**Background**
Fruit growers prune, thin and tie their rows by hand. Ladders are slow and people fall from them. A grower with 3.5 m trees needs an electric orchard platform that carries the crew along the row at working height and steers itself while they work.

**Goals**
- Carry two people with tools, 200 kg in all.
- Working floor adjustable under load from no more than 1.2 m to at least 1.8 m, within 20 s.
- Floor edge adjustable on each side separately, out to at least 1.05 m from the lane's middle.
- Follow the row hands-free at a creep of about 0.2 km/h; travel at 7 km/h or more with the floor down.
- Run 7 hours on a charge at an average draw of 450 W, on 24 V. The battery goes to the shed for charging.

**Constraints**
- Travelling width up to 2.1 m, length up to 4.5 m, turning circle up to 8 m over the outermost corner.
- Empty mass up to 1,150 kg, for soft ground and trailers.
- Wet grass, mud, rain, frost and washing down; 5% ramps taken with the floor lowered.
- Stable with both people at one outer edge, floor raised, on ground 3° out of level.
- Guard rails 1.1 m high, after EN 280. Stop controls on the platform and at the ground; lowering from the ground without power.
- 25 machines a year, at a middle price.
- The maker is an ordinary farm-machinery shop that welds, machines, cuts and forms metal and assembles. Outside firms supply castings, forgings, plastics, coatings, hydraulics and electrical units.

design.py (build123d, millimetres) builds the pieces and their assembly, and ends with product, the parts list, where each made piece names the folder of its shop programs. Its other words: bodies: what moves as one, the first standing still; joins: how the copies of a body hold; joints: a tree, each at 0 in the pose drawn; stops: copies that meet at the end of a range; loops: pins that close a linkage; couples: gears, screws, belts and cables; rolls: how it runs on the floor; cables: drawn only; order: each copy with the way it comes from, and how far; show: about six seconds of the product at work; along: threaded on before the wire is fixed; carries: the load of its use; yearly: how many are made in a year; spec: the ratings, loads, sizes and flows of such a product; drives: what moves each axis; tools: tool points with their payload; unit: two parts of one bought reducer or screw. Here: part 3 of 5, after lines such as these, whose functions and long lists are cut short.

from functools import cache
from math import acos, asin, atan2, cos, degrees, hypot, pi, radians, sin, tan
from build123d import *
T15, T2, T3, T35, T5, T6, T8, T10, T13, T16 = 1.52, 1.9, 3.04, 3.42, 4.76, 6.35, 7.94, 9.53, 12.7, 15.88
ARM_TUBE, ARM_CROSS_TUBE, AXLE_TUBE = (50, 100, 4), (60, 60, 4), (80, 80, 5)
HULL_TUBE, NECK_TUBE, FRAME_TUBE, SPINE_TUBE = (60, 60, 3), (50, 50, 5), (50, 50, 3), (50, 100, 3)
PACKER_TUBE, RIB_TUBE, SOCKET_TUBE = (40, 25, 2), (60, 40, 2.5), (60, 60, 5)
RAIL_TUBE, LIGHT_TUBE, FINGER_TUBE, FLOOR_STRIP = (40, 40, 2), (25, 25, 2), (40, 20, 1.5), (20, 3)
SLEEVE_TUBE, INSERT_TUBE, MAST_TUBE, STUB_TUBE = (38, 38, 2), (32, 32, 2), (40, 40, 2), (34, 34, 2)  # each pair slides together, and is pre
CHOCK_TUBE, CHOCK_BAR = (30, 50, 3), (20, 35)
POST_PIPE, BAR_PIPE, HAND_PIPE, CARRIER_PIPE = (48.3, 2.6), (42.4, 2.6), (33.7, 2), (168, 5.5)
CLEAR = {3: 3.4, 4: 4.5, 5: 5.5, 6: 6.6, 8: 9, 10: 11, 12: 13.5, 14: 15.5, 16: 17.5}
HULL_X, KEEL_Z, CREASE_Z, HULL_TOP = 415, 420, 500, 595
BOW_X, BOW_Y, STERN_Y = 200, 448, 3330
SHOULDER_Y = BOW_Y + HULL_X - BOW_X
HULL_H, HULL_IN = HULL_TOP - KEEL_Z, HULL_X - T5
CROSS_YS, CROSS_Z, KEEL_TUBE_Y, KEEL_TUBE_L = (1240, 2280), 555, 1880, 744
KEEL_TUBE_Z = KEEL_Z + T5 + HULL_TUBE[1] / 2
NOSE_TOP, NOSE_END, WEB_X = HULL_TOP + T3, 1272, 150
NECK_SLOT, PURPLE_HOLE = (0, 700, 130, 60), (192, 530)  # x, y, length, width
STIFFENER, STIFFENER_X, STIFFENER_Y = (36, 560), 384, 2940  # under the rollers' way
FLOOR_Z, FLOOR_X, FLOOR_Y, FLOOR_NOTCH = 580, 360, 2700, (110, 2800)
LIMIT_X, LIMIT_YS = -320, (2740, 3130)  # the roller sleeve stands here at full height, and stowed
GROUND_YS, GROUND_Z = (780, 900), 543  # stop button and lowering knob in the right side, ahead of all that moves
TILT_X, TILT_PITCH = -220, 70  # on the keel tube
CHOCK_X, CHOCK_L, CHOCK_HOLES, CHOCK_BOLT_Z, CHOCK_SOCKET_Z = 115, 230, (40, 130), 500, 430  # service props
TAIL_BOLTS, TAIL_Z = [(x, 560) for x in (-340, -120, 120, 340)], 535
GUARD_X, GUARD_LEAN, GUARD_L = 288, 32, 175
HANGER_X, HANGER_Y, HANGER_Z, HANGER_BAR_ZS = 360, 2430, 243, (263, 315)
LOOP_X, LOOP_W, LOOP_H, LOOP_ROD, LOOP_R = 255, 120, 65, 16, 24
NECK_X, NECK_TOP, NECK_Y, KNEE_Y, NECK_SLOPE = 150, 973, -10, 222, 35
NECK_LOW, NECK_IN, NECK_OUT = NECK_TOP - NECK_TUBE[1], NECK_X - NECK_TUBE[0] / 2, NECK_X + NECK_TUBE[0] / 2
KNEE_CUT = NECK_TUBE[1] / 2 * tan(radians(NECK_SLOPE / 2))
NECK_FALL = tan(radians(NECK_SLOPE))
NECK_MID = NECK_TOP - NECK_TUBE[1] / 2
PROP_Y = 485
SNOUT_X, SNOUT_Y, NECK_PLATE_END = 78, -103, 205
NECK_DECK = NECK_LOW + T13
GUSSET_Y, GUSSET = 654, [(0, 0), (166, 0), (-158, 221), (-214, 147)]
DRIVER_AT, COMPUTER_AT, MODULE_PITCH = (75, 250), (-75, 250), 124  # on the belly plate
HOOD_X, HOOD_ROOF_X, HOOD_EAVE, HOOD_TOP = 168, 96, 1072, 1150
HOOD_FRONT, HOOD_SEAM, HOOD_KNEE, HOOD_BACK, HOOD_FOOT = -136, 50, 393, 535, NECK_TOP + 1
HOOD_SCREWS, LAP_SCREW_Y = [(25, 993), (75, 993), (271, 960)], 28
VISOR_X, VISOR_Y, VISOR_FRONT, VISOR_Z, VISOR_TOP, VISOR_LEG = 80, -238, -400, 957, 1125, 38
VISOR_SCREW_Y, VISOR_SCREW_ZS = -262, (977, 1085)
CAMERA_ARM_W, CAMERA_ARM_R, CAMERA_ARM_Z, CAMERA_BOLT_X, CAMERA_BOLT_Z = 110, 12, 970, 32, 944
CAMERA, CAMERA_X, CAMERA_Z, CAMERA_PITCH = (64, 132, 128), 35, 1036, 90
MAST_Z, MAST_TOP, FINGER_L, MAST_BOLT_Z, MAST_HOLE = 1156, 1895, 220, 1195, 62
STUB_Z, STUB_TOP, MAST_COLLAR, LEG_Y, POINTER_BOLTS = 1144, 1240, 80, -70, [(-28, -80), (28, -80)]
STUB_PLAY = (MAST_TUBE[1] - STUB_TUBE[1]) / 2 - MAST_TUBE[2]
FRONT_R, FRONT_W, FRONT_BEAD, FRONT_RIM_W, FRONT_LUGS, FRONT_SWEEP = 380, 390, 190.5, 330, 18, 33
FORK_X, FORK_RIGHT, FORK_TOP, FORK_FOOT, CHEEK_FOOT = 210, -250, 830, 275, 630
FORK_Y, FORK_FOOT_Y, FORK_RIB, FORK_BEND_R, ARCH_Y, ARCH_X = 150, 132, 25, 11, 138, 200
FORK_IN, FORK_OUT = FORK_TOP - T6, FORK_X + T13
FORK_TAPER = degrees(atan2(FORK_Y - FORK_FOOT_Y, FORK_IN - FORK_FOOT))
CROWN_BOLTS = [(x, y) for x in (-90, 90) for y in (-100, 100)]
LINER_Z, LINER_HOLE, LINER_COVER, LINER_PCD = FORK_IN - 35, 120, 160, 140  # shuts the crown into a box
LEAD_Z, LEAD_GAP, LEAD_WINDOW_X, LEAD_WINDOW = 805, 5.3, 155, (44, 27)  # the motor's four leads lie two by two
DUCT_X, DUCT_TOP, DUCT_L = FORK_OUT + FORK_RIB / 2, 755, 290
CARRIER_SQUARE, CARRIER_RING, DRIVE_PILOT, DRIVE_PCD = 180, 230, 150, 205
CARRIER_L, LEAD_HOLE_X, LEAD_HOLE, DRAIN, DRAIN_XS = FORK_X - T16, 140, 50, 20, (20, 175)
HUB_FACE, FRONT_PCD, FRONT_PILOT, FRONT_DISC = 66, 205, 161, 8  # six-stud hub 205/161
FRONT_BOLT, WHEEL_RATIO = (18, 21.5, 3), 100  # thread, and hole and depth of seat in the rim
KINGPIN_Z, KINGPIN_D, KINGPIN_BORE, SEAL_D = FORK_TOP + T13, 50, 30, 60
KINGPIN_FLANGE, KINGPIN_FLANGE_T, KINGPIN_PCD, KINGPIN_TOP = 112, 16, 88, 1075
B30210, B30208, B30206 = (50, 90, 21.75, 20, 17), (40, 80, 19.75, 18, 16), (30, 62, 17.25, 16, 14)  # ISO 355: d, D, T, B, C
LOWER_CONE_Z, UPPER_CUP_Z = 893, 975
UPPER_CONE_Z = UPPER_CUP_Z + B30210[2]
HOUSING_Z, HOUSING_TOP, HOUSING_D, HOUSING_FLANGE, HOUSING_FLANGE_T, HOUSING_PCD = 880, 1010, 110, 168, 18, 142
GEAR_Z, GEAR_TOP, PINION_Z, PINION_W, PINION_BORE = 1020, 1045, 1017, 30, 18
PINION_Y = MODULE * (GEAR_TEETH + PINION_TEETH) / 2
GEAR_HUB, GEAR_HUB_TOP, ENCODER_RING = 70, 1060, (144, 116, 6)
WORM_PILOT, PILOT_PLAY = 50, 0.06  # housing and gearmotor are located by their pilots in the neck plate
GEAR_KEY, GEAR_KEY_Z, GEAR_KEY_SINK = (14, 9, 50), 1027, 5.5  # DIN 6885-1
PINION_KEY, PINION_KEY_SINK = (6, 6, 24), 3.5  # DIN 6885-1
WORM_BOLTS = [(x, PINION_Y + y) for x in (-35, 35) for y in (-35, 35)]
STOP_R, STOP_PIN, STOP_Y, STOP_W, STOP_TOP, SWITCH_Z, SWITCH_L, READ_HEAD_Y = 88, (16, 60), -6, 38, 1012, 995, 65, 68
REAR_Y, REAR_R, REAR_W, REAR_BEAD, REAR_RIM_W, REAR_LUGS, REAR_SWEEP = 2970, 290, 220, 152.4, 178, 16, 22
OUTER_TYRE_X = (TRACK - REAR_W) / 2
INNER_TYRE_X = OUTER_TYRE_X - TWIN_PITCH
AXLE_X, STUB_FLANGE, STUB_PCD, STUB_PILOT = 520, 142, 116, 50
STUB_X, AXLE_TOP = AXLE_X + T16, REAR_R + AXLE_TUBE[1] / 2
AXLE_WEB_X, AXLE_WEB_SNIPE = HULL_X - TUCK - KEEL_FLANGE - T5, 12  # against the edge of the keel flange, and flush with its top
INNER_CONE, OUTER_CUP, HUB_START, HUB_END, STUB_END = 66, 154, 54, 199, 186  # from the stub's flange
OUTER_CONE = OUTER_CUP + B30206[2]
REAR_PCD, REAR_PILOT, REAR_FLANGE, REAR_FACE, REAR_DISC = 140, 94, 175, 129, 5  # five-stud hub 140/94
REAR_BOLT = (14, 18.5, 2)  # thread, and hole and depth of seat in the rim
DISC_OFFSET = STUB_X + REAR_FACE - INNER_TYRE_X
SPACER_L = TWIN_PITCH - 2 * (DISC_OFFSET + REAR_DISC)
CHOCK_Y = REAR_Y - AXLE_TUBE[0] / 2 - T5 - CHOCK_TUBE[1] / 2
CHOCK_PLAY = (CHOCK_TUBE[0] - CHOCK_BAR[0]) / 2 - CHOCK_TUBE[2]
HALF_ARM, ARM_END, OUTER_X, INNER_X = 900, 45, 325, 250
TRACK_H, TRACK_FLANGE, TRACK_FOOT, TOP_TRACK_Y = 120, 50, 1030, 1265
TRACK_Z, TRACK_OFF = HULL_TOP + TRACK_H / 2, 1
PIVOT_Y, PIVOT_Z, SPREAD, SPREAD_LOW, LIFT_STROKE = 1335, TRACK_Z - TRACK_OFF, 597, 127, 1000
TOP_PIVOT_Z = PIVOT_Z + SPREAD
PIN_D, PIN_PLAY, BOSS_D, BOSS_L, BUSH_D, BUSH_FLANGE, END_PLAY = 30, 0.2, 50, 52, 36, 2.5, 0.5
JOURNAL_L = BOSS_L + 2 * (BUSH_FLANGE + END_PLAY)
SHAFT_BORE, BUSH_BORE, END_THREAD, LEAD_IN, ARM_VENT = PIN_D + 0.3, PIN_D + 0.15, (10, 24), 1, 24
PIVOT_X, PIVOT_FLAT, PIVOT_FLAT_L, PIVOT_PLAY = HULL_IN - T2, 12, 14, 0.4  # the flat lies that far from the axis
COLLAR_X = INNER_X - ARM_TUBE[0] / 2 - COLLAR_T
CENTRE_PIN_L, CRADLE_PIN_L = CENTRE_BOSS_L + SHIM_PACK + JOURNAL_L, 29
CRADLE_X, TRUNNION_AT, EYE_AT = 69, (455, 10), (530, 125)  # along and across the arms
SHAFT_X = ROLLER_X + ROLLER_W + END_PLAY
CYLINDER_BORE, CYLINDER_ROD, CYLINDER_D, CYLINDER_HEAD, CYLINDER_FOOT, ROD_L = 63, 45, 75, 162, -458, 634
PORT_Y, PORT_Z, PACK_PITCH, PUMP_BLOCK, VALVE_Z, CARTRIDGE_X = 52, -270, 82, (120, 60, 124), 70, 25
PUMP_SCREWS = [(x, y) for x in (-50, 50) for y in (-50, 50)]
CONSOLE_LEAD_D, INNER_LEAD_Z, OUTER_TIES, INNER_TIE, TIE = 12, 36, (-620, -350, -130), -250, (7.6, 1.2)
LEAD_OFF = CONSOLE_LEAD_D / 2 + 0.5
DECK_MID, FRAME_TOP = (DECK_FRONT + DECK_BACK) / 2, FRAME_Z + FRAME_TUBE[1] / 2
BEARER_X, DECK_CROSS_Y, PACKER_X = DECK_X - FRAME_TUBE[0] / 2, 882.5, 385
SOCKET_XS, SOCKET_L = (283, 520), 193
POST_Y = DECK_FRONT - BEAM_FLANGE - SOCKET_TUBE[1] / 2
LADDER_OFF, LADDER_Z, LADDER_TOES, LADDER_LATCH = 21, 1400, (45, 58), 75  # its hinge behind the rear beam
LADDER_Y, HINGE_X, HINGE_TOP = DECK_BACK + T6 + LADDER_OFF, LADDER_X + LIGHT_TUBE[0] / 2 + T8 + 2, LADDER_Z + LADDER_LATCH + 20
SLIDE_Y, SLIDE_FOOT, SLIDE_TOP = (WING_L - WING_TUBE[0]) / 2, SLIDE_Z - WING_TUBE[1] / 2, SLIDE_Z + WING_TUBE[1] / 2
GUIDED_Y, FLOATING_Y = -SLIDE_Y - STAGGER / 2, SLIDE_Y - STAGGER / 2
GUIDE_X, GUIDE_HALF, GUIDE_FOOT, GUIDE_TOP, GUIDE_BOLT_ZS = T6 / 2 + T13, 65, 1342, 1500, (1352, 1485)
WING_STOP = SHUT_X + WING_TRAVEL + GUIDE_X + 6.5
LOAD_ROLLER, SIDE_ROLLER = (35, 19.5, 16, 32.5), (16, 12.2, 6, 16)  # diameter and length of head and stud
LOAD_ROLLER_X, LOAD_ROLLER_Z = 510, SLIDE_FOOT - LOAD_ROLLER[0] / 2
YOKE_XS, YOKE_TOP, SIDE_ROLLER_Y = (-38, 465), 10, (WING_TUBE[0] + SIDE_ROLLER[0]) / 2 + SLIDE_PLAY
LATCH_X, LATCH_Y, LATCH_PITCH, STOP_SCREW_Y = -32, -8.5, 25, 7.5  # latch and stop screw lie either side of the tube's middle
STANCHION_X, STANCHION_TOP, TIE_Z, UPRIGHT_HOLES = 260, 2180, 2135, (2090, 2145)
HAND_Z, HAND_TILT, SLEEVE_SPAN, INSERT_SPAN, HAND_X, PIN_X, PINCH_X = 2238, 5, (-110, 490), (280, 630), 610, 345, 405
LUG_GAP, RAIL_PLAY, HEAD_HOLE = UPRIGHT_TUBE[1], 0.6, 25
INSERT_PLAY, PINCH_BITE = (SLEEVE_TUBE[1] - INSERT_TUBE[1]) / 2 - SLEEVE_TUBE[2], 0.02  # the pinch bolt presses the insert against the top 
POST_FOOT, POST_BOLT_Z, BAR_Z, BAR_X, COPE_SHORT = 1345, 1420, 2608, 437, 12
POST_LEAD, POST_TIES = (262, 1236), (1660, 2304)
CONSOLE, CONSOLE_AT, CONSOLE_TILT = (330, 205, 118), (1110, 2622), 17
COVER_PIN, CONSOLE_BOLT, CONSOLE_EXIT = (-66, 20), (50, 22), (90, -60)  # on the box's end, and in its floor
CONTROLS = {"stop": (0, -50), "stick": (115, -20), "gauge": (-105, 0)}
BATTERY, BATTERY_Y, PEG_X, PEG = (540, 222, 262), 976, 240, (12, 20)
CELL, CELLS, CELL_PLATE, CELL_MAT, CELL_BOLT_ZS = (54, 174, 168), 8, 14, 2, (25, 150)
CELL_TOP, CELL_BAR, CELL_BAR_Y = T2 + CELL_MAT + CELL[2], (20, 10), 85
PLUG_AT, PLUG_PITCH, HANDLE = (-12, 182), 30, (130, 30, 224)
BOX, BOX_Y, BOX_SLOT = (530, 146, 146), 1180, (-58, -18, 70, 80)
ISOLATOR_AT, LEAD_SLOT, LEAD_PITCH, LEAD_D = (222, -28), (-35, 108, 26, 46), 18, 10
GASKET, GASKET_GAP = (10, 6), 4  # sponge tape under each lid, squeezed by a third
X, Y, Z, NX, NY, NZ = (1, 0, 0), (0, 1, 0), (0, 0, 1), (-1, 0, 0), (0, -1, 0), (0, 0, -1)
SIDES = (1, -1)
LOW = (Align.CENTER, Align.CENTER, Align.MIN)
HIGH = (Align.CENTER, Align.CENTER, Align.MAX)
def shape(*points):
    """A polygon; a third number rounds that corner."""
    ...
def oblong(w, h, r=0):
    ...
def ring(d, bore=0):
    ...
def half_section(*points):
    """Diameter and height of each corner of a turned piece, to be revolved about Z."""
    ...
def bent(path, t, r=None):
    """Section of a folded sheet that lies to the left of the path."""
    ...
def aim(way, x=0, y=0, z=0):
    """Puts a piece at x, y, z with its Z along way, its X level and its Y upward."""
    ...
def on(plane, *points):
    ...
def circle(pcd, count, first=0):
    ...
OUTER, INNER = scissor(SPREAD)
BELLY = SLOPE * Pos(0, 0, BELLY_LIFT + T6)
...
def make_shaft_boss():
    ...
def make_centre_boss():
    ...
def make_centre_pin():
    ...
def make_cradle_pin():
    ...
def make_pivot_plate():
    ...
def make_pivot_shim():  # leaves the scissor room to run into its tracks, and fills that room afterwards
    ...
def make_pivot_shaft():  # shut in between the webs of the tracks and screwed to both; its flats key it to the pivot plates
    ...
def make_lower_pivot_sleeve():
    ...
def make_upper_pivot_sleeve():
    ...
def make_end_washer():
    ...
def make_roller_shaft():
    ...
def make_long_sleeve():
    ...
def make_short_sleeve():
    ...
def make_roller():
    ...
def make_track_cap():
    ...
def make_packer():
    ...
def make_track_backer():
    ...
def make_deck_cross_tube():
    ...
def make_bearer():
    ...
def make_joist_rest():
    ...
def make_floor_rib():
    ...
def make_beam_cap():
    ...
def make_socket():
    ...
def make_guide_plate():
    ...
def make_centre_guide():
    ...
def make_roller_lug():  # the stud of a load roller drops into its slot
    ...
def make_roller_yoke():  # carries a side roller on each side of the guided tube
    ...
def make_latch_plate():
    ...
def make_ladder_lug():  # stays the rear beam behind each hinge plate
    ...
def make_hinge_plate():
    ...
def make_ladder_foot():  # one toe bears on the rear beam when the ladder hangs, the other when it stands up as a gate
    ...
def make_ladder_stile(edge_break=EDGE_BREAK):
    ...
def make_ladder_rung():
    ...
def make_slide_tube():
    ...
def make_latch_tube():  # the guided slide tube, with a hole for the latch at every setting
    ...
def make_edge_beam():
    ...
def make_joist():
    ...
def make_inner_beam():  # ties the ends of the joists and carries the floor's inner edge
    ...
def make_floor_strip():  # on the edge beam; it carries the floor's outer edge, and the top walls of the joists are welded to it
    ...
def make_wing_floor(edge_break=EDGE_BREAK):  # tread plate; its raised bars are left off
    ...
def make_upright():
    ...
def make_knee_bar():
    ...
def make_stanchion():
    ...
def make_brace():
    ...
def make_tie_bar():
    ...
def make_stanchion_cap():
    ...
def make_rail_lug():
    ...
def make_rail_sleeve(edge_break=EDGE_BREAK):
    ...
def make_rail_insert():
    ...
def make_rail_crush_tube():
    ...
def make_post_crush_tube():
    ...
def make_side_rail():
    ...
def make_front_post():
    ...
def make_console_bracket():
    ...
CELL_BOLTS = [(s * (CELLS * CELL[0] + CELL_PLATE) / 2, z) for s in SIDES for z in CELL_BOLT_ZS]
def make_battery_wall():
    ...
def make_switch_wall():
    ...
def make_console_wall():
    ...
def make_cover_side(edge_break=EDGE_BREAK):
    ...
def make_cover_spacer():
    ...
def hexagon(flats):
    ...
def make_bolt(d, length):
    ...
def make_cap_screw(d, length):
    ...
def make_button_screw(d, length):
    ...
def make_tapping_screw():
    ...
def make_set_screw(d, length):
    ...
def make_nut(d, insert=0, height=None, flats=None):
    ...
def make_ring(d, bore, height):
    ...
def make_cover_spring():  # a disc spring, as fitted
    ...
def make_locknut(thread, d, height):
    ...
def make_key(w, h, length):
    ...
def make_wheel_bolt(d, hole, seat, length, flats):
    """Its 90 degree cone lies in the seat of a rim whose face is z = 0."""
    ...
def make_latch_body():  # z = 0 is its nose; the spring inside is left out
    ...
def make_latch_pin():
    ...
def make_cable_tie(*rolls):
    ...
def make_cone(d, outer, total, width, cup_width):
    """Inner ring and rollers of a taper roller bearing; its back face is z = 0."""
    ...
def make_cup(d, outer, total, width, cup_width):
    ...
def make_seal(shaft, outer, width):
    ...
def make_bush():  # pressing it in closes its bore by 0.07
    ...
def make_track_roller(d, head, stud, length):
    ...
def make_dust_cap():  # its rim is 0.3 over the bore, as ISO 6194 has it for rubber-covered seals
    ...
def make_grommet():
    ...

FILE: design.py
def make_cable_entry(w, h, wall, cables):
    """Shuts a slot in a wall that lies under z = 0, and grips each cable in its membrane."""
    with BuildPart() as part:
        extrude(oblong(w + 6, h + 6, 13), amount=2)
        extrude(oblong(w, h, 10), amount=-wall)
        extrude(Pos(0, 0, -wall) * oblong(w + 1, h + 1, 10.5), amount=-3)
        extrude(oblong(w - 3, h - 3, 8.5), amount=-wall - 3, mode=Mode.SUBTRACT)
        for x, y, d in cables:
            with Locations((x, y)):
                Hole(d / 2)
    return part.part


def make_cable_bush():
    with BuildPart() as part:
        revolve(half_section((27.6, -12), (KINGPIN_BORE + 0.3, -12), (KINGPIN_BORE + 0.3, 0), (33.6, 0), (33.6, 2), (31, 2), (27.6, -2)), Axis.Z)
    return part.part


def make_edge_grommet():
    w, h = LEAD_WINDOW
    with BuildPart() as part:
        extrude(oblong(w + 6, h + 6, 11), amount=2)
        extrude(oblong(w + 0.3, h + 0.3, 8), amount=-T8)
        extrude(oblong(w - 3, h - 3, 6.5), amount=T8, both=True, mode=Mode.SUBTRACT)
    return part.part


def make_lead_seal():  # z = 0 is the axis of the carrier tube
    r = CARRIER_PIPE[0] / 2
    with BuildPart() as part:
        extrude(Pos(0, 0, r - 8) * ring(LEAD_HOLE + 10), amount=12)
        extrude(Plane.YZ * ring(2 * r), amount=LEAD_HOLE, both=True, mode=Mode.SUBTRACT)
        extrude(Pos(0, 0, r - 10) * ring(LEAD_HOLE + 3), amount=14)
        for x, y, d in ((1, -1, 7), (1, 1, LEAD_D), (-1, 1, LEAD_D), (-1, -1, LEAD_D)):
            with Locations((x * LEAD_GAP, y * LEAD_GAP, r)):
                Hole(d / 2)
    return part.part


def make_gasket(size):
    (w, depth, _), (tape, thick) = size, GASKET
    with BuildPart() as part:
        extrude(Face(oblong(w, depth - 0.6).outer_wire(), [oblong(w - 2 * tape, depth - 2 * tape).outer_wire()]), amount=-thick)
    return part.part


def make_battery_grip():
    w, h = HANDLE[:2]
    with BuildPart() as part:
        extrude(oblong(w + 12, h + 12, 16), amount=2)
        extrude(oblong(w - 0.4, h - 0.4, 9.8), amount=-28)
        extrude(Pos(0, 0, 2) * oblong(w - 4.4, h - 4.4, 7.8), amount=-28, mode=Mode.SUBTRACT)
    return part.part


def make_bar_plug():
    with BuildPart() as part:
        revolve(half_section((30, -14), (BAR_PIPE[0] - 2 * BAR_PIPE[1] + 0.04, -14), (BAR_PIPE[0] - 2 * BAR_PIPE[1] + 0.04, 0), (BAR_PIPE[0], 0), (BAR_PIPE[0], 5, 3), (0, 5), (0, 1), (30, 1)), Axis.Z)
    return part.part


# ---- Bought: wheels
LUG = [(-0.07, 0, 0.001, 17, 0.11), (0.25, 0.4, 0.007, 16, 0.11), (0.55, 0.7, 0.022, 15, 0.13), (0.8, 0.9, 0.055, 14, 0.16), (0.97, 1, 0.11, 13, 0.24)]  # across, round, drop, half width, root


def make_tyre(radius, width, bead, rim_w, lugs, sweep):
    half, seat, crown, size = width / 2, rim_w / 2, 0.92 * radius, radius / FRONT_R
    outside = [(bead + 19, seat), (bead + 27, seat + 12), (0.73 * radius, half - 3), (0.84 * radius, 0.89 * half), (crown - 0.02 * radius, 0.55 * half), (crown, 0)]
    inside = [(bead + 24, seat - 14), (0.72 * radius, half - 20), (0.8 * radius, 0.8 * half), (crown - 0.06 * radius, 0.5 * half), (crown - 0.04 * radius, 0)]

    def lug_section(side, turn, across, part_way, drop, w, root):
        corners = ((radius * (1 - root), -1.7), (radius * (1 - drop), -0.9), (radius * (1 - drop), 0.9), (radius * (1 - root), 1.7))
        return Pos(0, 0, side * across * half) * Rot(0, 0, turn - sweep * part_way) * shape(*((r, k * w * size) for r, k in corners))

    with BuildPart() as bars:
        for side, turn in ((1, 270), (-1, 270 + 180 / lugs)):
            loft([lug_section(side, turn, *row) for row in LUG])
    with BuildPart() as part:
        with BuildSketch(Plane.XZ):
            with BuildLine():
                for side in (outside, inside):
                    Spline(*side, *((r, -z) for r, z in side[-2::-1]))
                for s in SIDES:
                    Polyline(*((r, s * z) for r, z in (outside[0], (bead + 3, seat), (bead, seat - 3), (bead, seat - 18), inside[0])))
            make_face()
        revolve(axis=Axis.Z)
        with PolarLocations(0, lugs):
            add(bars.part)
    return part.part


def make_rim(bead, rim_w, offset, disc, pilot, bolts, fixing, flat):
    seat, well, (_, hole, depth) = rim_w / 2, bead - 22, fixing
    half = [(bead + 17, -seat - 12), (bead + 17, -seat), (bead, -seat), (bead, 30 - seat), (well, 48 - seat)]
    with BuildPart() as part:
        revolve(Plane.XZ * bent([*half, *((r, -z) for r, z in half[::-1])], 4, 2), Axis.Z)
        revolve(Plane.XZ * bent([(pilot / 2, offset), (flat, offset), (well - 1 - disc, offset - 52), (well - 1 - disc, offset - 70)], disc, 8), Axis.Z)
        with Locations(*(aim(way, x, y, z) for x, y in bolts for way, z in ((Z, offset + disc), (NZ, offset)))):
            CounterSinkHole(hole / 2, hole / 2 + depth, disc, 90)
    return part.part


# ---- Bought: the wheel drive. z = 0 is its mounting face, and the motor lies behind it
B32016, PLANETS = (80, 125, 29, 29, 22), circle(82, 3, 90)


def make_drive_spindle():
    with BuildPart() as part:
        revolve(half_section((30, -8), (DRIVE_PILOT, -8), (DRIVE_PILOT, 0), (CARRIER_RING, 0), (CARRIER_RING, 18), (96, 18), (96, 32), (80, 32), (80, 94), (112, 94), (112, 103), (30, 103)), Axis.Z)
        with Locations(*((x, y, 103) for x, y in PLANETS)):
            Cylinder(10, 46, align=LOW)
        with Locations(*circle(DRIVE_PCD, 4)):
            Hole(14 / 2)
    return part.part


def make_drive_hub():
    with BuildPart() as part:
        revolve(half_section((176, 20), (176, HUB_FACE - 16), (240, HUB_FACE - 16), (240, HUB_FACE), (FRONT_PILOT - 0.2, HUB_FACE), (FRONT_PILOT - 0.2, 160), (148, 168), (0, 168),
                             (0, 158), (140, 158), (140, 93), (125, 93), (125, 63), (114, 63), (114, 61), (125, 61), (125, 20)), Axis.Z)
        with Locations(*circle(FRONT_PCD, 6)):
            Hole(FRONT_BOLT[0] / 2)
    return part.part


def make_motor_housing():
    with BuildPart() as part:
        revolve(half_section((52, -8), (140, -8), (140, -135), (52, -135), (52, -120), (128, -120), (128, -23), (52, -23)), Axis.Z)
        with Locations((-60, 0, -135)):
            Box(16, 48, 40, align=HIGH)
    return part.part


def make_motor_rotor():
    with BuildPart() as part:
        revolve(half_section((0, -185), (24.9, -185), (24.9, -110), (80, -110), (80, -33), (24.9, -33), (24.9, 100), (24, 100), (24, 157), (0, 157)), Axis.Z)
    return part.part


def make_motor_stator():
    with BuildPart() as part:
        revolve(half_section((80.8, -108), (88, -108), (88, -118, 4), (118, -118, 4), (118, -108), (128, -108), (128, -35), (118, -35), (118, -25, 4), (88, -25, 4), (88, -35), (80.8, -35)), Axis.Z)
    return part.part


# ---- Bought: steering drive and sensors
WORM_H, WORM_X = 76, 50
PINION_SEAT = PINION_Z - NECK_DECK


def make_worm_case():
    with BuildPart() as part:
        extrude(Pos(19, 0) * oblong(138, 114, 10), amount=WORM_H)
        revolve(half_section((0, 0), (WORM_PILOT - PILOT_PLAY, 0), (WORM_PILOT - PILOT_PLAY, -3), (WORM_PILOT - 2, -4), (0, -4)), Axis.Z)
        revolve(aim(Y, WORM_X, 57, 40) * half_section((0, 0), (70, 0), (70, 12), (78, 12), (78, 160), (64, 168), (0, 168)), Axis((WORM_X, 0, 40), Y))
        revolve(half_section((0, 6), (25.1, 6), (25.1, 27), (78, 27), (78, 53), (25.1, 53), (25.1, WORM_H), (0, WORM_H)), Axis.Z, mode=Mode.SUBTRACT)
        with Locations(*((x, y - PINION_Y) for x, y in WORM_BOLTS)):
            Hole(8 / 2, 16)
    return part.part


def make_worm_shaft():
    top = PINION_SEAT + PINION_W - 1
    with BuildPart() as part:
        revolve(half_section((0, 6.1), (25, 6.1), (25, 28), (76, 28), (76, 52), (25, 52), (25, PINION_SEAT), (PINION_BORE, PINION_SEAT), (PINION_BORE, top), (6, top), (6, top - 16), (0, top - 16)), Axis.Z)
        with BuildSketch(Plane.YZ.offset(PINION_BORE / 2 - PINION_KEY_SINK)):
            with Locations((0, PINION_SEAT + PINION_W / 2)):
                SlotOverall(PINION_KEY[2], PINION_KEY[0], rotation=90)
        extrude(amount=PINION_KEY_SINK, mode=Mode.SUBTRACT)
    return part.part


def make_read_head():
    with BuildPart() as part:
        extrude(hexagon(17), amount=8)
        revolve(half_section((0, -12), (8, -12), (8, 0), (16, 0), (16, 50), (20, 50), (20, GEAR_Z - 7 - NECK_DECK), (0, GEAR_Z - 7 - NECK_DECK)), Axis.Z)
    return part.part


def make_module(w, length, height, holes):
    """A potted electronic unit on a base plate with screw holes."""
    with BuildPart() as part:
        extrude(oblong(w, length, 6), amount=4)
        extrude(oblong(w, 2 * max(y for _, y in holes) - 14, 4), amount=height)
        with Locations(*holes):
            Hole(CLEAR[5] / 2)
    return part.part


def make_camera():
    w, length, h = CAMERA
    with BuildPart() as part:
        extrude(Plane.YZ * shape((0, -h / 2, 8), (0, h / 2, 8), (-length, h / 2, 16), (-length + 8, -h / 2, 16)), amount=w / 2, both=True)
        extrude(Plane.XZ.offset(length - 8) * Pos(0, 8) * oblong(w - 16, 70, 8), amount=10, mode=Mode.SUBTRACT)
        with on(Plane.XZ, *((0, s * CAMERA_PITCH / 2) for s in SIDES)):
            Hole(5 / 2, 12)
        with Locations((0, -45, -h / 2)):
            Cylinder(7, 14, align=HIGH)
    return part.part


# ---- Bought: hydraulics
def make_cylinder_barrel():  # the hose-burst valve sits on its foot; that and the feed pipe lie on the trailing side
    side = CRADLE_X - T13 - 0.8
    with BuildPart() as part:
        revolve(half_section((0, CYLINDER_FOOT), (CYLINDER_D, CYLINDER_FOOT, 5), (CYLINDER_D, CYLINDER_HEAD - 40), (84, CYLINDER_HEAD - 40), (84, CYLINDER_HEAD, 3), (0, CYLINDER_HEAD)), Axis.Z)
        Box(2 * side, 90, 60)
        with Locations((0, PORT_Y, PORT_Z), (0, PORT_Y, CYLINDER_FOOT + 40)):
            Box(40, 40, 50)
        with Locations((0, PORT_Y, PORT_Z)):
            Cylinder(6, PORT_Z - CYLINDER_FOOT - 40, align=HIGH)
        revolve(half_section((0, CYLINDER_FOOT + 15), (CYLINDER_BORE, CYLINDER_FOOT + 15), (CYLINDER_BORE, CYLINDER_HEAD - 50), (CYLINDER_ROD + 0.1, CYLINDER_HEAD - 50), (CYLINDER_ROD + 0.1, CYLINDER_HEAD), (0, CYLINDER_HEAD)), Axis.Z, mode=Mode.SUBTRACT)
        for s in SIDES:
            with on(Plane.YZ.offset(s * side), (0, 0)):
                Hole(SHAFT_BORE / 2, side - CRADLE_X + CRADLE_PIN_L + 1)
    return part.part


def make_cylinder_rod():
    with BuildPart() as part:
        revolve(half_section((0, -ROD_L), (CYLINDER_BORE - 0.1, -ROD_L), (CYLINDER_BORE - 0.1, 35 - ROD_L), (CYLINDER_ROD, 35 - ROD_L), (CYLINDER_ROD, 0), (0, 0)), Axis.Z)
        extrude(Plane.YZ * ring(56), amount=CRADLE_X - T13 - 0.8, both=True)
        with on(Plane.YZ, (0, 0)):
            Hole(SHAFT_BORE / 2)
    return part.part


def make_pump_block():
    with BuildPart() as part:
        Box(*PUMP_BLOCK, align=LOW)
        extrude(aim(X, PUMP_BLOCK[0] / 2, 0, 40) * hexagon(22), amount=14)  # G3/8 port
        with Locations(aim(NX, -PUMP_BLOCK[0] / 2, 0, VALVE_Z)):
            Hole(20 / 2, 20)
        for s, d in ((1, 20), (-1, 14)):
            with Locations((s * CARTRIDGE_X, 0, PUMP_BLOCK[2])):
                Hole(d / 2, 20)
        with Locations(*(face * Pos(p) for face in PUMP_FACES for p in PUMP_SCREWS)):
            Hole(6 / 2, 12)
        with Locations(*((s * PACK_PITCH / 2, 0) for s in SIDES)):
            Hole(10 / 2, 18)
    return part.part


def make_pump_motor():  # with its starting relay on top
    with BuildPart() as part:
        revolve(half_section((0, 0), (114, 0), (114, 180, 10), (0, 180)), Axis.Z)
        extrude(oblong(118, 118, 6), amount=6)
        with Locations((0, 68, 120)):
            Box(50, 30, 60)
        with Locations(*PUMP_SCREWS):
            Hole(CLEAR[6] / 2)
    return part.part


def make_oil_tank():
    with BuildPart() as part:
        revolve(half_section((116, 0), (120, 0), (120, 260, 14), (0, 260), (0, 258), (116, 258, 12)), Axis.Z)
        extrude(Face(oblong(122, 122, 6).outer_wire(), [Wire.make_circle(58)]), amount=6)
        extrude(Plane.XZ.offset(-58.5) * Pos(0, 200) * ring(24), amount=-22)
        with Locations(*PUMP_SCREWS):
            Hole(CLEAR[6] / 2)
    return part.part


def make_lowering_valve():
    with BuildPart() as part:
        revolve(half_section((0, -18), (20, -18), (20, 0), (26, 0), (26, 10), (36, 10), (36, 52), (12, 52), (12, 60), (22, 60), (22, 72), (0, 72)), Axis.Z)
    return part.part


def make_cartridge(thread, length, flats, d, height):  # screwed into the pump block
    with BuildPart() as part:
        revolve(half_section((0, -length), (thread, -length), (thread, 0), (d, 0), (d, height, 2), (0, height)), Axis.Z)
        extrude(hexagon(flats), amount=10)
    return part.part


# ---- Bought: battery and controls
def make_cell():
    with BuildPart() as part:
        extrude(oblong(*CELL[:2], 3), amount=CELL[2])
        with Locations(*((0, s * 62, CELL[2]) for s in SIDES)):
            Cylinder(8, 4, align=LOW)
    return part.part


def make_cell_plate():
    with BuildPart() as part:
        Box(CELL_PLATE, BATTERY[1] - 2 * T2, CELL_TOP - T2, align=LOW)
        for s in SIDES:
            with on(Plane.XZ.offset(s * (BATTERY[1] / 2 - T2)), *((0, z - T2) for z in CELL_BOLT_ZS)):
                Hole(6 / 2, 18)
            with Locations((0, s * CELL_BAR_Y, CELL_TOP - T2)):
                Hole(6 / 2, 17)
    return part.part


def make_cell_bar():  # holds the cells down by their shoulders
    with BuildPart() as part:
        extrude(oblong(CELLS * CELL[0] + 2 * CELL_PLATE, CELL_BAR[0], 3), amount=CELL_BAR[1])
        with Locations(*((x, 0) for x, _ in CELL_BOLTS[::2])):
            Hole(CLEAR[6] / 2)
    return part.part


def make_block(w, length, height):
    with BuildPart() as part:
        extrude(oblong(w, length, 3), amount=height)
    return part.part


def make_tapped_block(w, length, height, pitch):
    with BuildPart() as part:
        extrude(oblong(w, length, 3), amount=height)
        with Locations(*((s * pitch / 2, 0) for s in SIDES)):
            Hole(5 / 2, 12)
    return part.part

def make_battery_socket():
    with BuildPart() as part:
        add(make_tapped_block(84, 36, 26, 2 * PLUG_PITCH))
        with Locations((42, 0, 19)):
            Box(40, 28, 9, mode=Mode.SUBTRACT)
    return part.part


def make_battery_plug():
    with BuildPart() as part:
        extrude(Pos(60, 0, 2) * oblong(36, 36, 3), amount=24)
        with Locations((33, 0, 19)):
            Box(20, 28.08, 9)
    return part.part


def make_panel_device(*head):
    """A control for a 22 mm hole; z = 0 is the panel's face."""
    with BuildPart() as part:
        revolve(half_section((0, -42), (20, -42), (20, -14), (22, -14), (22, 0), *head), Axis.Z)
    return part.part


def make_isolator():
    with BuildPart() as part:
        Box(44, 44, 40, align=HIGH)
        Cylinder(11, 14, align=LOW)
        extrude(Pos(0, 0, 14) * oblong(18, 8, 2), amount=24)
    return part.part


def make_gland():
    with BuildPart() as part:
        extrude(hexagon(27), amount=5)
        revolve(half_section((0, -10), (22, -10), (22, 5), (25, 5), (25, 22, 5), (0, 22)), Axis.Z)
        Hole(6.2)
    return part.part


def make_tool_case():
    with BuildPart() as part:
        extrude(oblong(150, 330, 14), amount=95)
        fillet(part.edges().group_by(Axis.Z)[-1], 8)
    return part.part


if __name__ == "__main__":
    cheek, hull_cross_tube, bulkhead, nose_web, battery_peg = make_cheek(), make_hull_cross_tube(), make_bulkhead(), make_nose_web(), make_battery_peg()
    track_nose, rest_pad, guard_leg, hanger, hanger_bar = make_track_nose(), make_rest_pad(), make_guard_leg(), make_hanger(), make_hanger_bar()
    neck_slope, neck_prop, foot_gusset, knee_gusset = make_neck_slope(), make_neck_prop(), make_foot_gusset(), make_knee_gusset()
    steering_stop, hood_tab, hood_lap, fork_rib = make_steering_stop(), make_hood_tab(), make_hood_lap(), make_fork_rib()
    prop_socket, service_prop, pivot_shim, hinge_plate = make_prop_socket(), make_service_prop(), make_pivot_shim(), make_hinge_plate()
    axle_web, axle_flange, stub_axle, rear_hub, twin_spacer = make_axle_web(), make_axle_flange(), make_stub_axle(), make_rear_hub(), make_twin_spacer()
    arm, arm_cap, outer_cross_tube, inner_cross_tube = make_scissor_arm(), make_arm_cap(), make_outer_cross_tube(), make_inner_cross_tube()
    trunnion_plate, eye_plate, bush_boss, shaft_boss, centre_boss = make_trunnion_plate(), make_eye_plate(), make_bush_boss(), make_shaft_boss(), make_centre_boss()
    centre_pin, cradle_pin, pivot_plate, pivot_shaft = make_centre_pin(), make_cradle_pin(), make_pivot_plate(), make_pivot_shaft()
    lower_sleeve, upper_sleeve, track_stiffener, stop_rib = make_lower_pivot_sleeve(), make_upper_pivot_sleeve(), make_track_stiffener(), make_stop_rib()
    ladder_foot, rail_crush_tube, post_crush_tube = make_ladder_foot(), make_rail_crush_tube(), make_post_crush_tube()
    end_washer, roller_shaft, long_sleeve, short_sleeve, roller = make_end_washer(), make_roller_shaft(), make_long_sleeve(), make_short_sleeve(), make_roller()
    track_backer, track_cap, packer, deck_cross_tube, bearer = make_track_backer(), make_track_cap(), make_packer(), make_deck_cross_tube(), make_bearer()
    floor_rib, beam_cap, socket, guide_plate, centre_guide = make_floor_rib(), make_beam_cap(), make_socket(), make_guide_plate(), make_centre_guide()
    joist_rest, ladder_lug, ladder_stile, ladder_rung = make_joist_rest(), make_ladder_lug(), make_ladder_stile(), make_ladder_rung()
    roller_lug, roller_yoke, latch_plate, latch_tube, inner_beam = make_roller_lug(), make_roller_yoke(), make_latch_plate(), make_latch_tube(), make_inner_beam()
    floor_strip, latch_body, latch_pin = make_floor_strip(), make_latch_body(), make_latch_pin()
    slide_tube, edge_beam, joist, wing_floor, upright = make_slide_tube(), make_edge_beam(), make_joist(), make_wing_floor(), make_upright()
    knee_bar, stanchion, brace, tie_bar, stanchion_cap = make_knee_bar(), make_stanchion(), make_brace(), make_tie_bar(), make_stanchion_cap()
    rail_lug, rail_sleeve, rail_insert, side_rail, front_post = make_rail_lug(), make_rail_sleeve(), make_rail_insert(), make_side_rail(), make_front_post()
    console_bracket, console_wall, cover_side, cover_spacer, cover_spring = make_console_bracket(), make_console_wall(), make_cover_side(), make_cover_spacer(), make_cover_spring()
    battery_wall, switch_wall, camera, bush = make_battery_wall(), make_switch_wall(), make_camera(), make_bush()
    cell, cell_plate, cell_bar = make_cell(), make_cell_plate(), make_cell_bar()
    rear_tyre = make_tyre(REAR_R, REAR_W, REAR_BEAD, REAR_RIM_W, REAR_LUGS, REAR_SWEEP)
    rear_rim = make_rim(REAR_BEAD, REAR_RIM_W, DISC_OFFSET, REAR_DISC, REAR_PILOT, circle(REAR_PCD, 5, 90), REAR_BOLT, 100)
    front_bolt, rear_bolt = make_wheel_bolt(*FRONT_BOLT, 20, 24), make_wheel_bolt(*REAR_BOLT, 80, 19)
    load_roller, side_roller = make_track_roller(*LOAD_ROLLER), make_track_roller(*SIDE_ROLLER)
    bolt, cap_screw, button_screw, nut, washer, cone, cup, seal = map(cache, (make_bolt, make_cap_screw, make_button_screw, make_nut, make_ring, make_cone, make_cup, make_seal))
    tapping_screw, set_screw, dust_cap, bar_plug = make_tapping_screw(), make_set_screw(8, 10), make_dust_cap(), make_bar_plug()
    hub_nut, busbar, cable_bush, battery_grip = make_locknut(25, 38, 7), make_block(CELL[0] + 20, 20, 3), make_cable_bush(), make_battery_grip()
    stop_button = make_panel_device((30, 0), (30, 10), (18, 10), (18, 20), (40, 20), (40, 32, 8), (0, 32))
    corner = 2 * ARM_TUBE[2]
    arm_corners = [(x * (ARM_TUBE[0] / 2 - corner), y * (ARM_TUBE[1] / 2 - corner), corner) for x, y in ((1, 1), (-1, 1), (-1, -1), (1, -1))]
    outer_tie = make_cable_tie(*arm_corners[:3], (0, -ARM_TUBE[1] / 2 - LEAD_OFF, LEAD_OFF), arm_corners[3])
    inner_tie = make_cable_tie(*arm_corners, (ARM_TUBE[0] / 2 + LEAD_OFF, INNER_LEAD_Z, LEAD_OFF))
    post_tie = make_cable_tie((0, 0, POST_PIPE[0] / 2), (POST_LEAD[0] - SOCKET_XS[0], POST_LEAD[1] - POST_Y, LEAD_OFF))

    flip = Rot(180, 0, 0)
    across = lambda s, x, y=0, z=0: aim((s, 0, 0), s * x, y, z)  # on side s, facing outward
    inward = lambda s, x, y=0, z=0: aim((-s, 0, 0), s * x, y, z)
    plate = lambda s, x, t, y=0, z=0: aim(X, s * (x + t / 2) - t / 2, y, z)  # the same way round on both sides, from x outward
    walls = lambda size: [aim((0, s, 0), 0, s * (size[1] / 2 - T2)) for s in SIDES]
    arms = [(OUTER, OUTER_X), (INNER, INNER_X)]
    bushed = [(OUTER, OUTER_X, -HALF_ARM), (OUTER, OUTER_X, 0), (INNER, INNER_X, -HALF_ARM)]
    pivots = [inward(s, PIVOT_X, PIVOT_Y, z) for z in (PIVOT_Z, TOP_PIVOT_Z) for s in SIDES]
    pins = [*(INNER * across(s, COLLAR_X) for s in SIDES), OUTER * inward(1, CRADLE_X, *EYE_AT), *(INNER * inward(s, CRADLE_X, *TRUNNION_AT) for s in SIDES)]
    pin_ends = [frame * across(s, SHAFT_X, HALF_ARM) for frame, _ in arms for s in SIDES]
    pivot_sleeves = [across(s, x + JOURNAL_L / 2, PIVOT_Y, z) for x, z in ((OUTER_X, PIVOT_Z), (INNER_X, TOP_PIVOT_Z)) for s in SIDES]
    shaft_bosses = [frame * inward(s, x + BOSS_L / 2, HALF_ARM) for frame, x in arms for s in SIDES]
    kingpin_bearings = [Pos(0, 0, LOWER_CONE_Z), Pos(0, 0, UPPER_CONE_Z) * flip]
    drive_bearings = [DRIVE * Pos(0, 0, 32), DRIVE * Pos(0, 0, 92) * flip]
    switches = [*(aim(Y, s * STOP_R, STOP_Y + 1, SWITCH_Z) for s in SIDES), *(aim(NZ, LIMIT_X, y, PIVOT_Z - 24) for y in LIMIT_YS)]
    service_bolts = [across(s, CHOCK_X + CHOCK_TUBE[0] / 2, CHOCK_Y, CHOCK_BOLT_Z) for s in SIDES]
    tilt_sensor, tilt_holes = POWER_PACK * Pos(TILT_X, 0) * Rot(0, 0, 90), circle(TILT_PITCH, 2, 90)
    load_rollers = [end * aim(Y, LOAD_ROLLER_X, y + LOAD_ROLLER[1] / 2, LOAD_ROLLER_Z) for end in ENDS for y in (GUIDED_Y, FLOATING_Y)]
    yokes = [end * aim(X, x, GUIDED_Y, SLIDE_FOOT) for end in ENDS for x in YOKE_XS]
    latch_seats = [place * Pos(0, 0, z) for place, z in zip(LATCHES, (*[GUIDE_TOP + T8 - SLIDE_TOP - 3] * 2, T10))]
    guide_bolts = [end * aim(X, GUIDE_X, -SLIDE_Y, z) for end in ENDS for z in GUIDE_BOLT_ZS]
    ladder_bolts = [across(s, HINGE_X + T10, LADDER_Y, LADDER_Z) for s in SIDES]
    clamps = [across(s, SOCKET_XS[1] + SOCKET_TUBE[0] / 2, POST_Y, POST_BOLT_Z) for s in SIDES]
    wing_stops = [wing * Pos(-WING_STOP, STOP_SCREW_Y - SLIDE_Y, SLIDE_TOP) for wing in WINGS]
    visor_screws = [across(s, VISOR_X, VISOR_SCREW_Y, z) for s in SIDES for z in VISOR_SCREW_ZS]
    rail_pivots = [frame * aim(Y, 0, LUG_GAP / 2 + T5, HAND_Z) for frame in FRAMES]
    rail_pins = [hand * aim(Y, PIN_X, SLEEVE_TUBE[0] / 2, INSERT_PLAY / 2) for hand in HANDS]
    post_bolts = [across(s, SOCKET_XS[0] + SOCKET_TUBE[0] / 2, POST_Y, POST_BOLT_Z) for s in SIDES]
    controls = [DESK * Pos(*place, CONSOLE[2] + T2) for place in CONTROLS.values()]
    (ground_stop, release), isolator = (across(-1, HULL_X, y, GROUND_Z) for y in GROUND_YS), SWITCH_BOX * Pos(*ISOLATOR_AT, BOX[2])
    gland, plug = DESK * aim(NZ, *CONSOLE_EXIT), PACK * aim(X, BATTERY[0] / 2, *PLUG_AT)
    panel_nuts = [*(place * aim(NZ, z=-T2) for place in (*controls, gland)), isolator * Pos(0, 0, T2), *(place * aim(NZ, z=-T5) for place in (ground_stop, release))]
    boxes = [(PACK, BATTERY), (SWITCH_BOX, BOX), (DESK, CONSOLE)]
    sleeve_floor = lambda x, depth: HAND_Z + (STANCHION_X + x) * tan(radians(HAND_TILT)) - depth / cos(radians(HAND_TILT))

    assembly = Compound(children=[
        aim(NY, HULL_X, STERN_Y, KEEL_Z) * make_left_hull_side(),  # Left hull side-1
        aim(Y, -HULL_X, STERN_Y, KEEL_Z) * make_right_hull_side(),  # Right hull side-1
        aim((-1, -1, 0), HULL_X, SHOULDER_Y, KEEL_Z) * cheek,  # Cheek-1
        aim((-1, 1, 0), -BOW_X, BOW_Y, KEEL_Z) * cheek,  # Cheek-2
        aim(NX, BOW_X, BOW_Y, KEEL_Z) * make_bow(),  # Bow-1
        *[aim(X, -HULL_IN, y, CROSS_Z) * hull_cross_tube for y in CROSS_YS],  # Hull cross tube
        aim(X, -KEEL_TUBE_L / 2, KEEL_TUBE_Y, KEEL_TUBE_Z) * make_keel_tube(),  # Keel tube-1
        *[aim((0, s, 0), 0, REAR_Y + s * AXLE_TUBE[0] / 2, KEEL_Z) * bulkhead for s in SIDES],  # Bulkhead
        aim(Y, 0, STERN_Y, KEEL_Z) * make_stern_plate(),  # Stern plate-1
        aim(Y, 0, STERN_Y + T6, TAIL_Z) * make_tail_plate(),  # Tail plate-1
        *[aim(Y, x, STERN_Y + T6 + T3, z) * button_screw(10, 20) for x, z in TAIL_BOLTS],  # Tail screw
        *[aim(NY, x, STERN_Y, z) * nut(10) for x, z in TAIL_BOLTS],  # Tail nut
        *[plate(s, WEB_X, T5, BOW_Y, HULL_TOP) * nose_web for s in SIDES],  # Nose web
        Pos(0, BOW_Y, HULL_TOP) * make_nose_deck(),  # Nose deck-1
        Pos(*PURPLE_HOLE, HULL_TOP) * make_grommet(),  # Grommet-1
        *[PACK * Pos(s * PEG_X, 0, 0) * battery_peg for s in SIDES],  # Battery peg
        Pos(0, FLOOR_Y, FLOOR_Z) * make_rear_floor(),  # Rear floor-1
        *[Pos(s * CHOCK_X, CHOCK_Y, CHOCK_SOCKET_Z) * Rot(0, 0, turn) * prop_socket for s, turn in zip(SIDES, (0, 180))],  # Prop socket
        *[Pos(s * (CHOCK_X + CHOCK_PLAY), CHOCK_Y, CHOCK_BOLT_Z - CHOCK_HOLES[1]) * service_prop for s in SIDES],  # Service prop
        *[place * bolt(10, 20) for place in service_bolts],  # Service bolt
        aim(NY, HULL_X, STERN_Y, TRACK_Z) * make_left_track(),  # Left track-1
        aim(Y, -HULL_X, STERN_Y, TRACK_Z) * make_right_track(),  # Right track-1
        *[Pos(s * STIFFENER_X, STIFFENER_Y, HULL_TOP - T5 - T10) * track_stiffener for s in SIDES],  # Track stiffener
        *[aim((0, -1, 1), s * (HULL_X - 36), TRACK_FOOT + TRACK_H / 2, TRACK_Z) * turn * track_nose for s, turn in zip(SIDES, (Pos(), Pos(0, 0, T3) * Rot(0, 180, 0)))],  # Track nose
        *[Pos(s * PACKER_X, DECK_MID + k * DECK_CROSS_Y, HULL_TOP + TRACK_H) * rest_pad for s in SIDES for k in SIDES],  # Rest pad
        *[GUARD * Pos(s * GUARD_X, 0, 0) * guard_leg for s in SIDES],  # Guard leg
        GUARD * aim(X, FRAME_TUBE[0] / 2 - GUARD_X, 0, GUARD_L - 28) * make_guard_bar(),  # Guard bar-1
        *[plate(s, HANGER_X, T8, HANGER_Y, KEEL_Z) * hanger for s in SIDES],  # Hanger
        *[aim(X, -HANGER_X, HANGER_Y, z) * hanger_bar for z in HANGER_BAR_ZS],  # Hanger bar
        Pos(LOOP_X, HANGER_Y, HANGER_Z) * make_step_loop(),  # Step loop-1
        aim(Y, NECK_X, NECK_Y, NECK_MID) * make_neck_head(),  # Neck head-1
        aim(Y, -NECK_X, NECK_Y, NECK_MID) * make_right_neck_head(),  # Right neck head-1
        *[aim((0, 1, -NECK_FALL), s * NECK_X, KNEE_Y - KNEE_CUT, NECK_MID) * neck_slope for s in SIDES],  # Neck slope
        *[Pos(s * NECK_X, PROP_Y, NOSE_TOP) * neck_prop for s in SIDES],  # Neck prop
        *[plate(s, NECK_OUT, T5, GUSSET_Y, NOSE_TOP) * foot_gusset for s in SIDES],  # Foot gusset
        *[plate(s, NECK_X + 4, T6, KNEE_Y - 2 * KNEE_CUT, NECK_LOW) * knee_gusset for s in SIDES],  # Knee gusset
        Pos(0, 0, NECK_LOW) * make_neck_plate(),  # Neck plate-1
        Pos(0, 0, NECK_LOW) * make_snout(),  # Snout-1
        *[aim(Y, s * STOP_R, STOP_Y, NECK_DECK) * steering_stop for s in SIDES],  # Steering stop
        *[aim(X, s * STOP_R, STOP_Y + T13, NECK_DECK) * stop_rib for s in SIDES],  # Stop rib
        Pos(0, 0, NECK_TOP) * make_finger_guard(),  # Finger guard-1
        BELLY * Pos(0, 0, -T6) * make_belly_plate(),  # Belly plate-1
        *[plate(s, HOOD_X - T15 - T6, T6, 0, NECK_TOP) * hood_tab for s in SIDES],  # Hood tab

        aim(X, -AXLE_X, REAR_Y, REAR_R) * make_axle_beam(),  # Axle beam-1
        *[plate(s, AXLE_WEB_X, T5, REAR_Y, AXLE_TOP) * axle_web for s in SIDES],  # Axle web
        *[stub * Pos(0, 0, -T16) * axle_flange for stub in STUBS],  # Axle flange
        *[stub * stub_axle for stub in STUBS],  # Stub axle
        *[stub * Pos(x, y, 16) * bolt(12, 30) for stub in STUBS for x, y in circle(STUB_PCD, 4)],  # Stub bolt
        *[stub * rear_hub for stub in STUBS],  # Rear hub
        *[stub * Pos(0, 0, INNER_CONE) * cone(*B30208) for stub in STUBS],  # Inner hub cone
        *[stub * Pos(0, 0, INNER_CONE) * cup(*B30208) for stub in STUBS],  # Inner hub cup
        *[stub * Pos(0, 0, OUTER_CONE) * flip * cone(*B30206) for stub in STUBS],  # Outer hub cone
        *[stub * Pos(0, 0, OUTER_CONE) * flip * cup(*B30206) for stub in STUBS],  # Outer hub cup
        *[stub * Pos(0, 0, HUB_START + 1) * seal(50, B30208[1], 8) for stub in STUBS],  # Hub seal
        *[stub * Pos(0, 0, OUTER_CONE) * hub_nut for stub in STUBS],  # Hub locknut
        *[stub * Pos(0, 0, HUB_END) * dust_cap for stub in STUBS],  # Dust cap
        *[stub * Pos(0, 0, REAR_FACE + REAR_DISC) * twin_spacer for stub in STUBS],  # Twin spacer
        *[aim(X, s * x, REAR_Y, REAR_R) * rear_tyre for s in SIDES for x in (INNER_TYRE_X, OUTER_TYRE_X)],  # Rear tyre
        *[way(s, x, REAR_Y, REAR_R) * rear_rim for s in SIDES for way, x in ((across, INNER_TYRE_X), (inward, OUTER_TYRE_X))],  # Rear rim
        *[stub * Pos(x, y, REAR_FACE + SPACER_L + 2 * REAR_DISC) * rear_bolt for stub in STUBS for x, y in circle(REAR_PCD, 5, 90)],  # Rear wheel bolt

        Pos(0, 0, HOUSING_Z) * make_kingpin_housing(),  # Kingpin housing-1
        *[aim(NZ, x, y, NECK_LOW - HOUSING_FLANGE_T) * bolt(12, 30) for x, y in circle(HOUSING_PCD, 4, 45)],  # Housing bolt
        *[place * cone(*B30210) for place in kingpin_bearings],  # Kingpin cone
        *[place * cup(*B30210) for place in kingpin_bearings],  # Kingpin cup
        Pos(0, 0, HOUSING_Z + 1) * seal(SEAL_D, B30210[1], 10),  # Lower kingpin seal-1
        Pos(0, 0, HOUSING_TOP - 1) * flip * seal(GEAR_HUB, B30210[1], 10),  # Upper kingpin seal-1
        Pos(0, 0, KINGPIN_Z) * make_kingpin(),  # Kingpin-1
        *[place * cable_bush for place in (aim(NZ, z=KINGPIN_Z - 10), aim(Z, z=KINGPIN_TOP), DUCT * flip, DUCT * Pos(0, 0, DUCT_L))],  # Cable bush
        *[aim(NZ, x, y, FORK_IN) * bolt(12, 35) for x, y in circle(KINGPIN_PCD, 6)],  # Kingpin bolt
        aim(X, KINGPIN_D / 2 - GEAR_KEY_SINK, 0, GEAR_KEY_Z) * make_key(*GEAR_KEY),  # Gear key-1
        Pos(0, 0, UPPER_CONE_Z) * make_steering_gear(),  # Steering gear-1
        Pos(0, 0, GEAR_HUB_TOP) * make_locknut(KINGPIN_D, 70, 11),  # Kingpin locknut-1
        Pos(0, -STOP_R, GEAR_TOP - STOP_PIN[1]) * washer(STOP_PIN[0], 0, STOP_PIN[1]),  # Stop pin-1
        Pos(0, 0, GEAR_Z - ENCODER_RING[2]) * washer(*ENCODER_RING),  # Encoder ring-1
        Pos(0, READ_HEAD_Y, NECK_DECK) * make_read_head(),  # Encoder head-1
        *[place * washer(12, 0, SWITCH_L) for place in switches],  # Limit switch
        *[place * nut(12, height=6) for place in (*(p * Pos(0, 0, T13 - 1) for p in switches[:2]), *(aim(NZ, LIMIT_X, y, FLOOR_Z) for y in LIMIT_YS))],  # Switch nut
        Pos(0, PINION_Y, NECK_DECK) * make_worm_case(),  # Steering gearmotor-1
        Pos(0, PINION_Y, NECK_DECK) * make_worm_shaft(),  # Steering output shaft-1
        *[aim(NZ, x, y, NECK_LOW) * bolt(8, 25) for x, y in WORM_BOLTS],  # Gearmotor bolt
        aim(X, PINION_BORE / 2 - PINION_KEY_SINK, PINION_Y, PINION_Z + PINION_W / 2) * make_key(*PINION_KEY),  # Pinion key-1
        Pos(0, PINION_Y, PINION_Z) * make_steering_pinion(),  # Steering pinion-1
        Pos(0, PINION_Y, PINION_Z + PINION_W) * washer(25, 6.4, 2),  # Pinion washer-1
        Pos(0, PINION_Y, PINION_Z + PINION_W + 2) * cap_screw(6, 16),  # Pinion screw-1
        *[BELLY * Pos(*DRIVER_AT) * make_module(70, 140, 36, circle(MODULE_PITCH, 2, 90))],  # Steering driver
        *[BELLY * Pos(*COMPUTER_AT) * make_module(80, 140, 42, circle(MODULE_PITCH, 2, 90))],  # Vision computer
        *[BELLY * Pos(x, y + s * MODULE_PITCH / 2, 4) * cap_screw(5, 10) for x, y in (DRIVER_AT, COMPUTER_AT) for s in SIDES],  # Module screw

        aim(X, FORK_X, 0, FRONT_R) * make_fork_side(),  # Fork side-1
        *[Pos(FORK_OUT, s * (FORK_Y - T16 / 2), FORK_IN - 0.3) * Rot(-s * FORK_TAPER, 0, 0) * aim(NY) * fork_rib for s in SIDES],  # Fork rib
        Pos(0, 0, FORK_TOP) * make_fork_top(),  # Fork top-1
        Pos(FORK_OUT + FORK_RIB / 2, 0, FORK_FOOT) * make_fork_foot(),  # Fork foot-1
        aim(NY, 0, -ARCH_Y, FORK_IN) * make_fork_arch(),  # Fork arch-1
        aim(NY, 0, ARCH_Y + T8, FORK_IN) * make_rear_arch(),  # Rear arch-1
        aim(Y, LEAD_WINDOW_X, ARCH_Y + T8, LEAD_Z) * make_edge_grommet(),  # Arch grommet-1
        DUCT * make_lead_duct(),  # Lead duct-1
        Pos(0, 0, LINER_Z) * make_fork_liner(),  # Fork liner-1
        Pos(0, 0, LINER_Z - T2) * make_liner_cover(),  # Liner cover-1
        *[aim(NZ, x, y, LINER_Z - T2) * button_screw(6, 8) for x, y in circle(LINER_PCD, 3, 90)],  # Liner screw
        Pos(0, 0, FORK_TOP) * make_fork_pad(),  # Fork pad-1
        *[Pos(x, y, FORK_TOP + T13) * bolt(12, 30) for x, y in CROWN_BOLTS],  # Crown bolt
        *[aim(NZ, x, y, FORK_IN) * nut(12) for x, y in CROWN_BOLTS],  # Crown nut
        aim(X, CARRIER_L, 0, FRONT_R) * make_carrier_plate(),  # Carrier plate-1
        aim(X, 0, 0, FRONT_R) * make_carrier_tube(),  # Carrier tube-1
        aim(X, -T16, 0, FRONT_R) * make_carrier_ring(),  # Carrier ring-1
        aim(Y, LEAD_HOLE_X, 0, FRONT_R) * make_lead_seal(),  # Lead seal-1
        *[aim(X, FORK_OUT, y, FRONT_R + z) * washer(30, 17, 3) for y, z in DRIVE_BOLTS],  # Carrier washer
        *[aim(X, FORK_OUT + 3, y, FRONT_R + z) * bolt(16, 30) for y, z in DRIVE_BOLTS],  # Carrier bolt
        *[aim(X, 0, y, FRONT_R + z) * cap_screw(14, 30) for y, z in circle(DRIVE_PCD, 4)],  # Spindle screw
        DRIVE * make_drive_spindle(),  # Reducer spindle-1
        DRIVE * make_drive_hub(),  # Reducer hub-1

        *[place * cone(*B32016) for place in drive_bearings],  # Reducer cone
        *[place * cup(*B32016) for place in drive_bearings],  # Reducer cup
        DRIVE * Pos(0, 0, 21) * seal(96, 125, 10),  # Reducer seal-1
        *[DRIVE * Pos(x, y, 104) * washer(57, 20, 44) for x, y in PLANETS],  # Planet gear
        DRIVE * make_motor_housing(),  # Traction motor housing-1
        DRIVE * make_motor_stator(),  # Traction stator-1
        DRIVE * make_motor_rotor(),  # Traction rotor-1
        *[DRIVE * Pos(0, 0, z) * washer(52, 25, 15) for z in (-23, -135)],  # Motor bearing
        DRIVE * Pos(0, 0, -165) * washer(100, 25.2, 30),  # Traction brake-1
        DRIVE * Pos(0, 0, -190) * washer(58, 25.2, 25),  # Traction encoder-1
        aim(X, 0, 0, FRONT_R) * make_tyre(FRONT_R, FRONT_W, FRONT_BEAD, FRONT_RIM_W, FRONT_LUGS, FRONT_SWEEP),  # Front tyre-1
        aim(NX, 0, 0, FRONT_R) * make_rim(FRONT_BEAD, FRONT_RIM_W, T16 + HUB_FACE, FRONT_DISC, FRONT_PILOT, circle(FRONT_PCD, 6), FRONT_BOLT, 135),  # Front rim-1
        *[DRIVE * Pos(x, y, HUB_FACE + FRONT_DISC) * front_bolt for x, y in circle(FRONT_PCD, 6)],  # Front wheel bolt

        Pos(0, 0, GEAR_TOP) * make_pointer_foot(),  # Pointer foot-1
        Pos(0, LEG_Y, GEAR_TOP + T6) * make_pointer_leg(),  # Pointer leg-1
        aim(NY, 0, MAST_TUBE[1] / 2, POINTER_ARM_Z + FINGER_TUBE[1] / 2) * make_pointer_arm(),  # Pointer arm-1
        *[Pos(x, y, GEAR_TOP + T6) * cap_screw(8, 20) for x, y in POINTER_BOLTS],  # Pointer screw
        Pos(0, STUB_PLAY, STUB_Z) * make_pointer_stub(),  # Pointer stub-1
        Pos(0, 0, MAST_Z) * make_pointer_mast(),  # Pointer mast-1
        Pos(0, 0, MAST_Z - T15) * make_mast_collar(),  # Mast collar-1
        aim(NY, 0, MAST_TUBE[1] / 2, MAST_TOP + FINGER_TUBE[1] / 2) * make_pointer_finger(),  # Pointer finger-1
        aim(NY, 0, STUB_PLAY + PINCH_BITE - STUB_TUBE[1] / 2 - 12, MAST_BOLT_Z) * bolt(6, 12),  # Mast bolt-1
        aim(NY, 0, -MAST_TUBE[1] / 2, MAST_BOLT_Z) * nut(6),  # Mast nut-1
        aim(Y, 0, HOOD_FRONT, HOOD_EAVE) * make_hood_nose(),  # Hood nose-1
        aim(NY, 0, HOOD_FRONT, HOOD_EAVE) * make_hood_front(),  # Hood front-1
        aim(Y, 0, HOOD_SEAM, HOOD_EAVE) * make_hood(),  # Hood-1
        aim((0, 1, -NECK_FALL), 0, HOOD_KNEE, HOOD_EAVE) * make_hood_slope(),  # Hood slope-1
        aim(Y, 0, HOOD_BACK, HOOD_EAVE - (HOOD_BACK - HOOD_KNEE) * NECK_FALL) * make_hood_back(),  # Hood back-1
        *[facet * Rot(0, 0, turn) * Pos(25, 0, -T15 - T6) * hood_lap for facet, turn in zip(FACETS, (0, 180))],  # Hood lap
        *[place * button_screw(5, 8) for s, facet in zip(SIDES, FACETS) for place in (*(across(s, HOOD_X, y, z) for y, z in HOOD_SCREWS), facet)],  # Hood screw
        Pos(0, SNOUT_Y - T5, CAMERA_ARM_Z) * make_camera_arm(),  # Camera arm-1
        *[aim(NY, s * CAMERA_BOLT_X, SNOUT_Y - T5 - T6, CAMERA_BOLT_Z) * bolt(8, 20) for s in SIDES],  # Camera arm bolt
        *[aim(Y, s * CAMERA_BOLT_X, SNOUT_Y, CAMERA_BOLT_Z) * nut(8) for s in SIDES],  # Camera arm nut
        Pos(0, VISOR_Y, VISOR_Z) * make_camera_back(),  # Camera back-1
        aim(NY, 0, VISOR_Y, VISOR_TOP) * make_visor(),  # Visor-1
        *[place * button_screw(5, 10) for place in visor_screws],  # Visor screw
        *[place * aim(NZ, z=-T15 - T3) * nut(5) for place in visor_screws],  # Visor nut
        Pos(CAMERA_X, VISOR_Y - T3, CAMERA_Z) * camera,  # Camera-1
        Pos(-CAMERA_X, VISOR_Y - T3, CAMERA_Z) * camera,  # Camera lamp-1
        *[aim(Y, s * CAMERA_X, VISOR_Y, CAMERA_Z + k * CAMERA_PITCH / 2) * button_screw(5, 12) for s in SIDES for k in SIDES],  # Camera screw

        *[frame * aim(Y, s * x) * Rot(0, 0, turn) * arm for (frame, x), turn in zip(arms, (0, 180)) for s in SIDES],  # Scissor arm
        *[INNER * aim(NY, s * INNER_X, -HALF_ARM - ARM_END) * arm_cap for s in SIDES],  # Arm cap
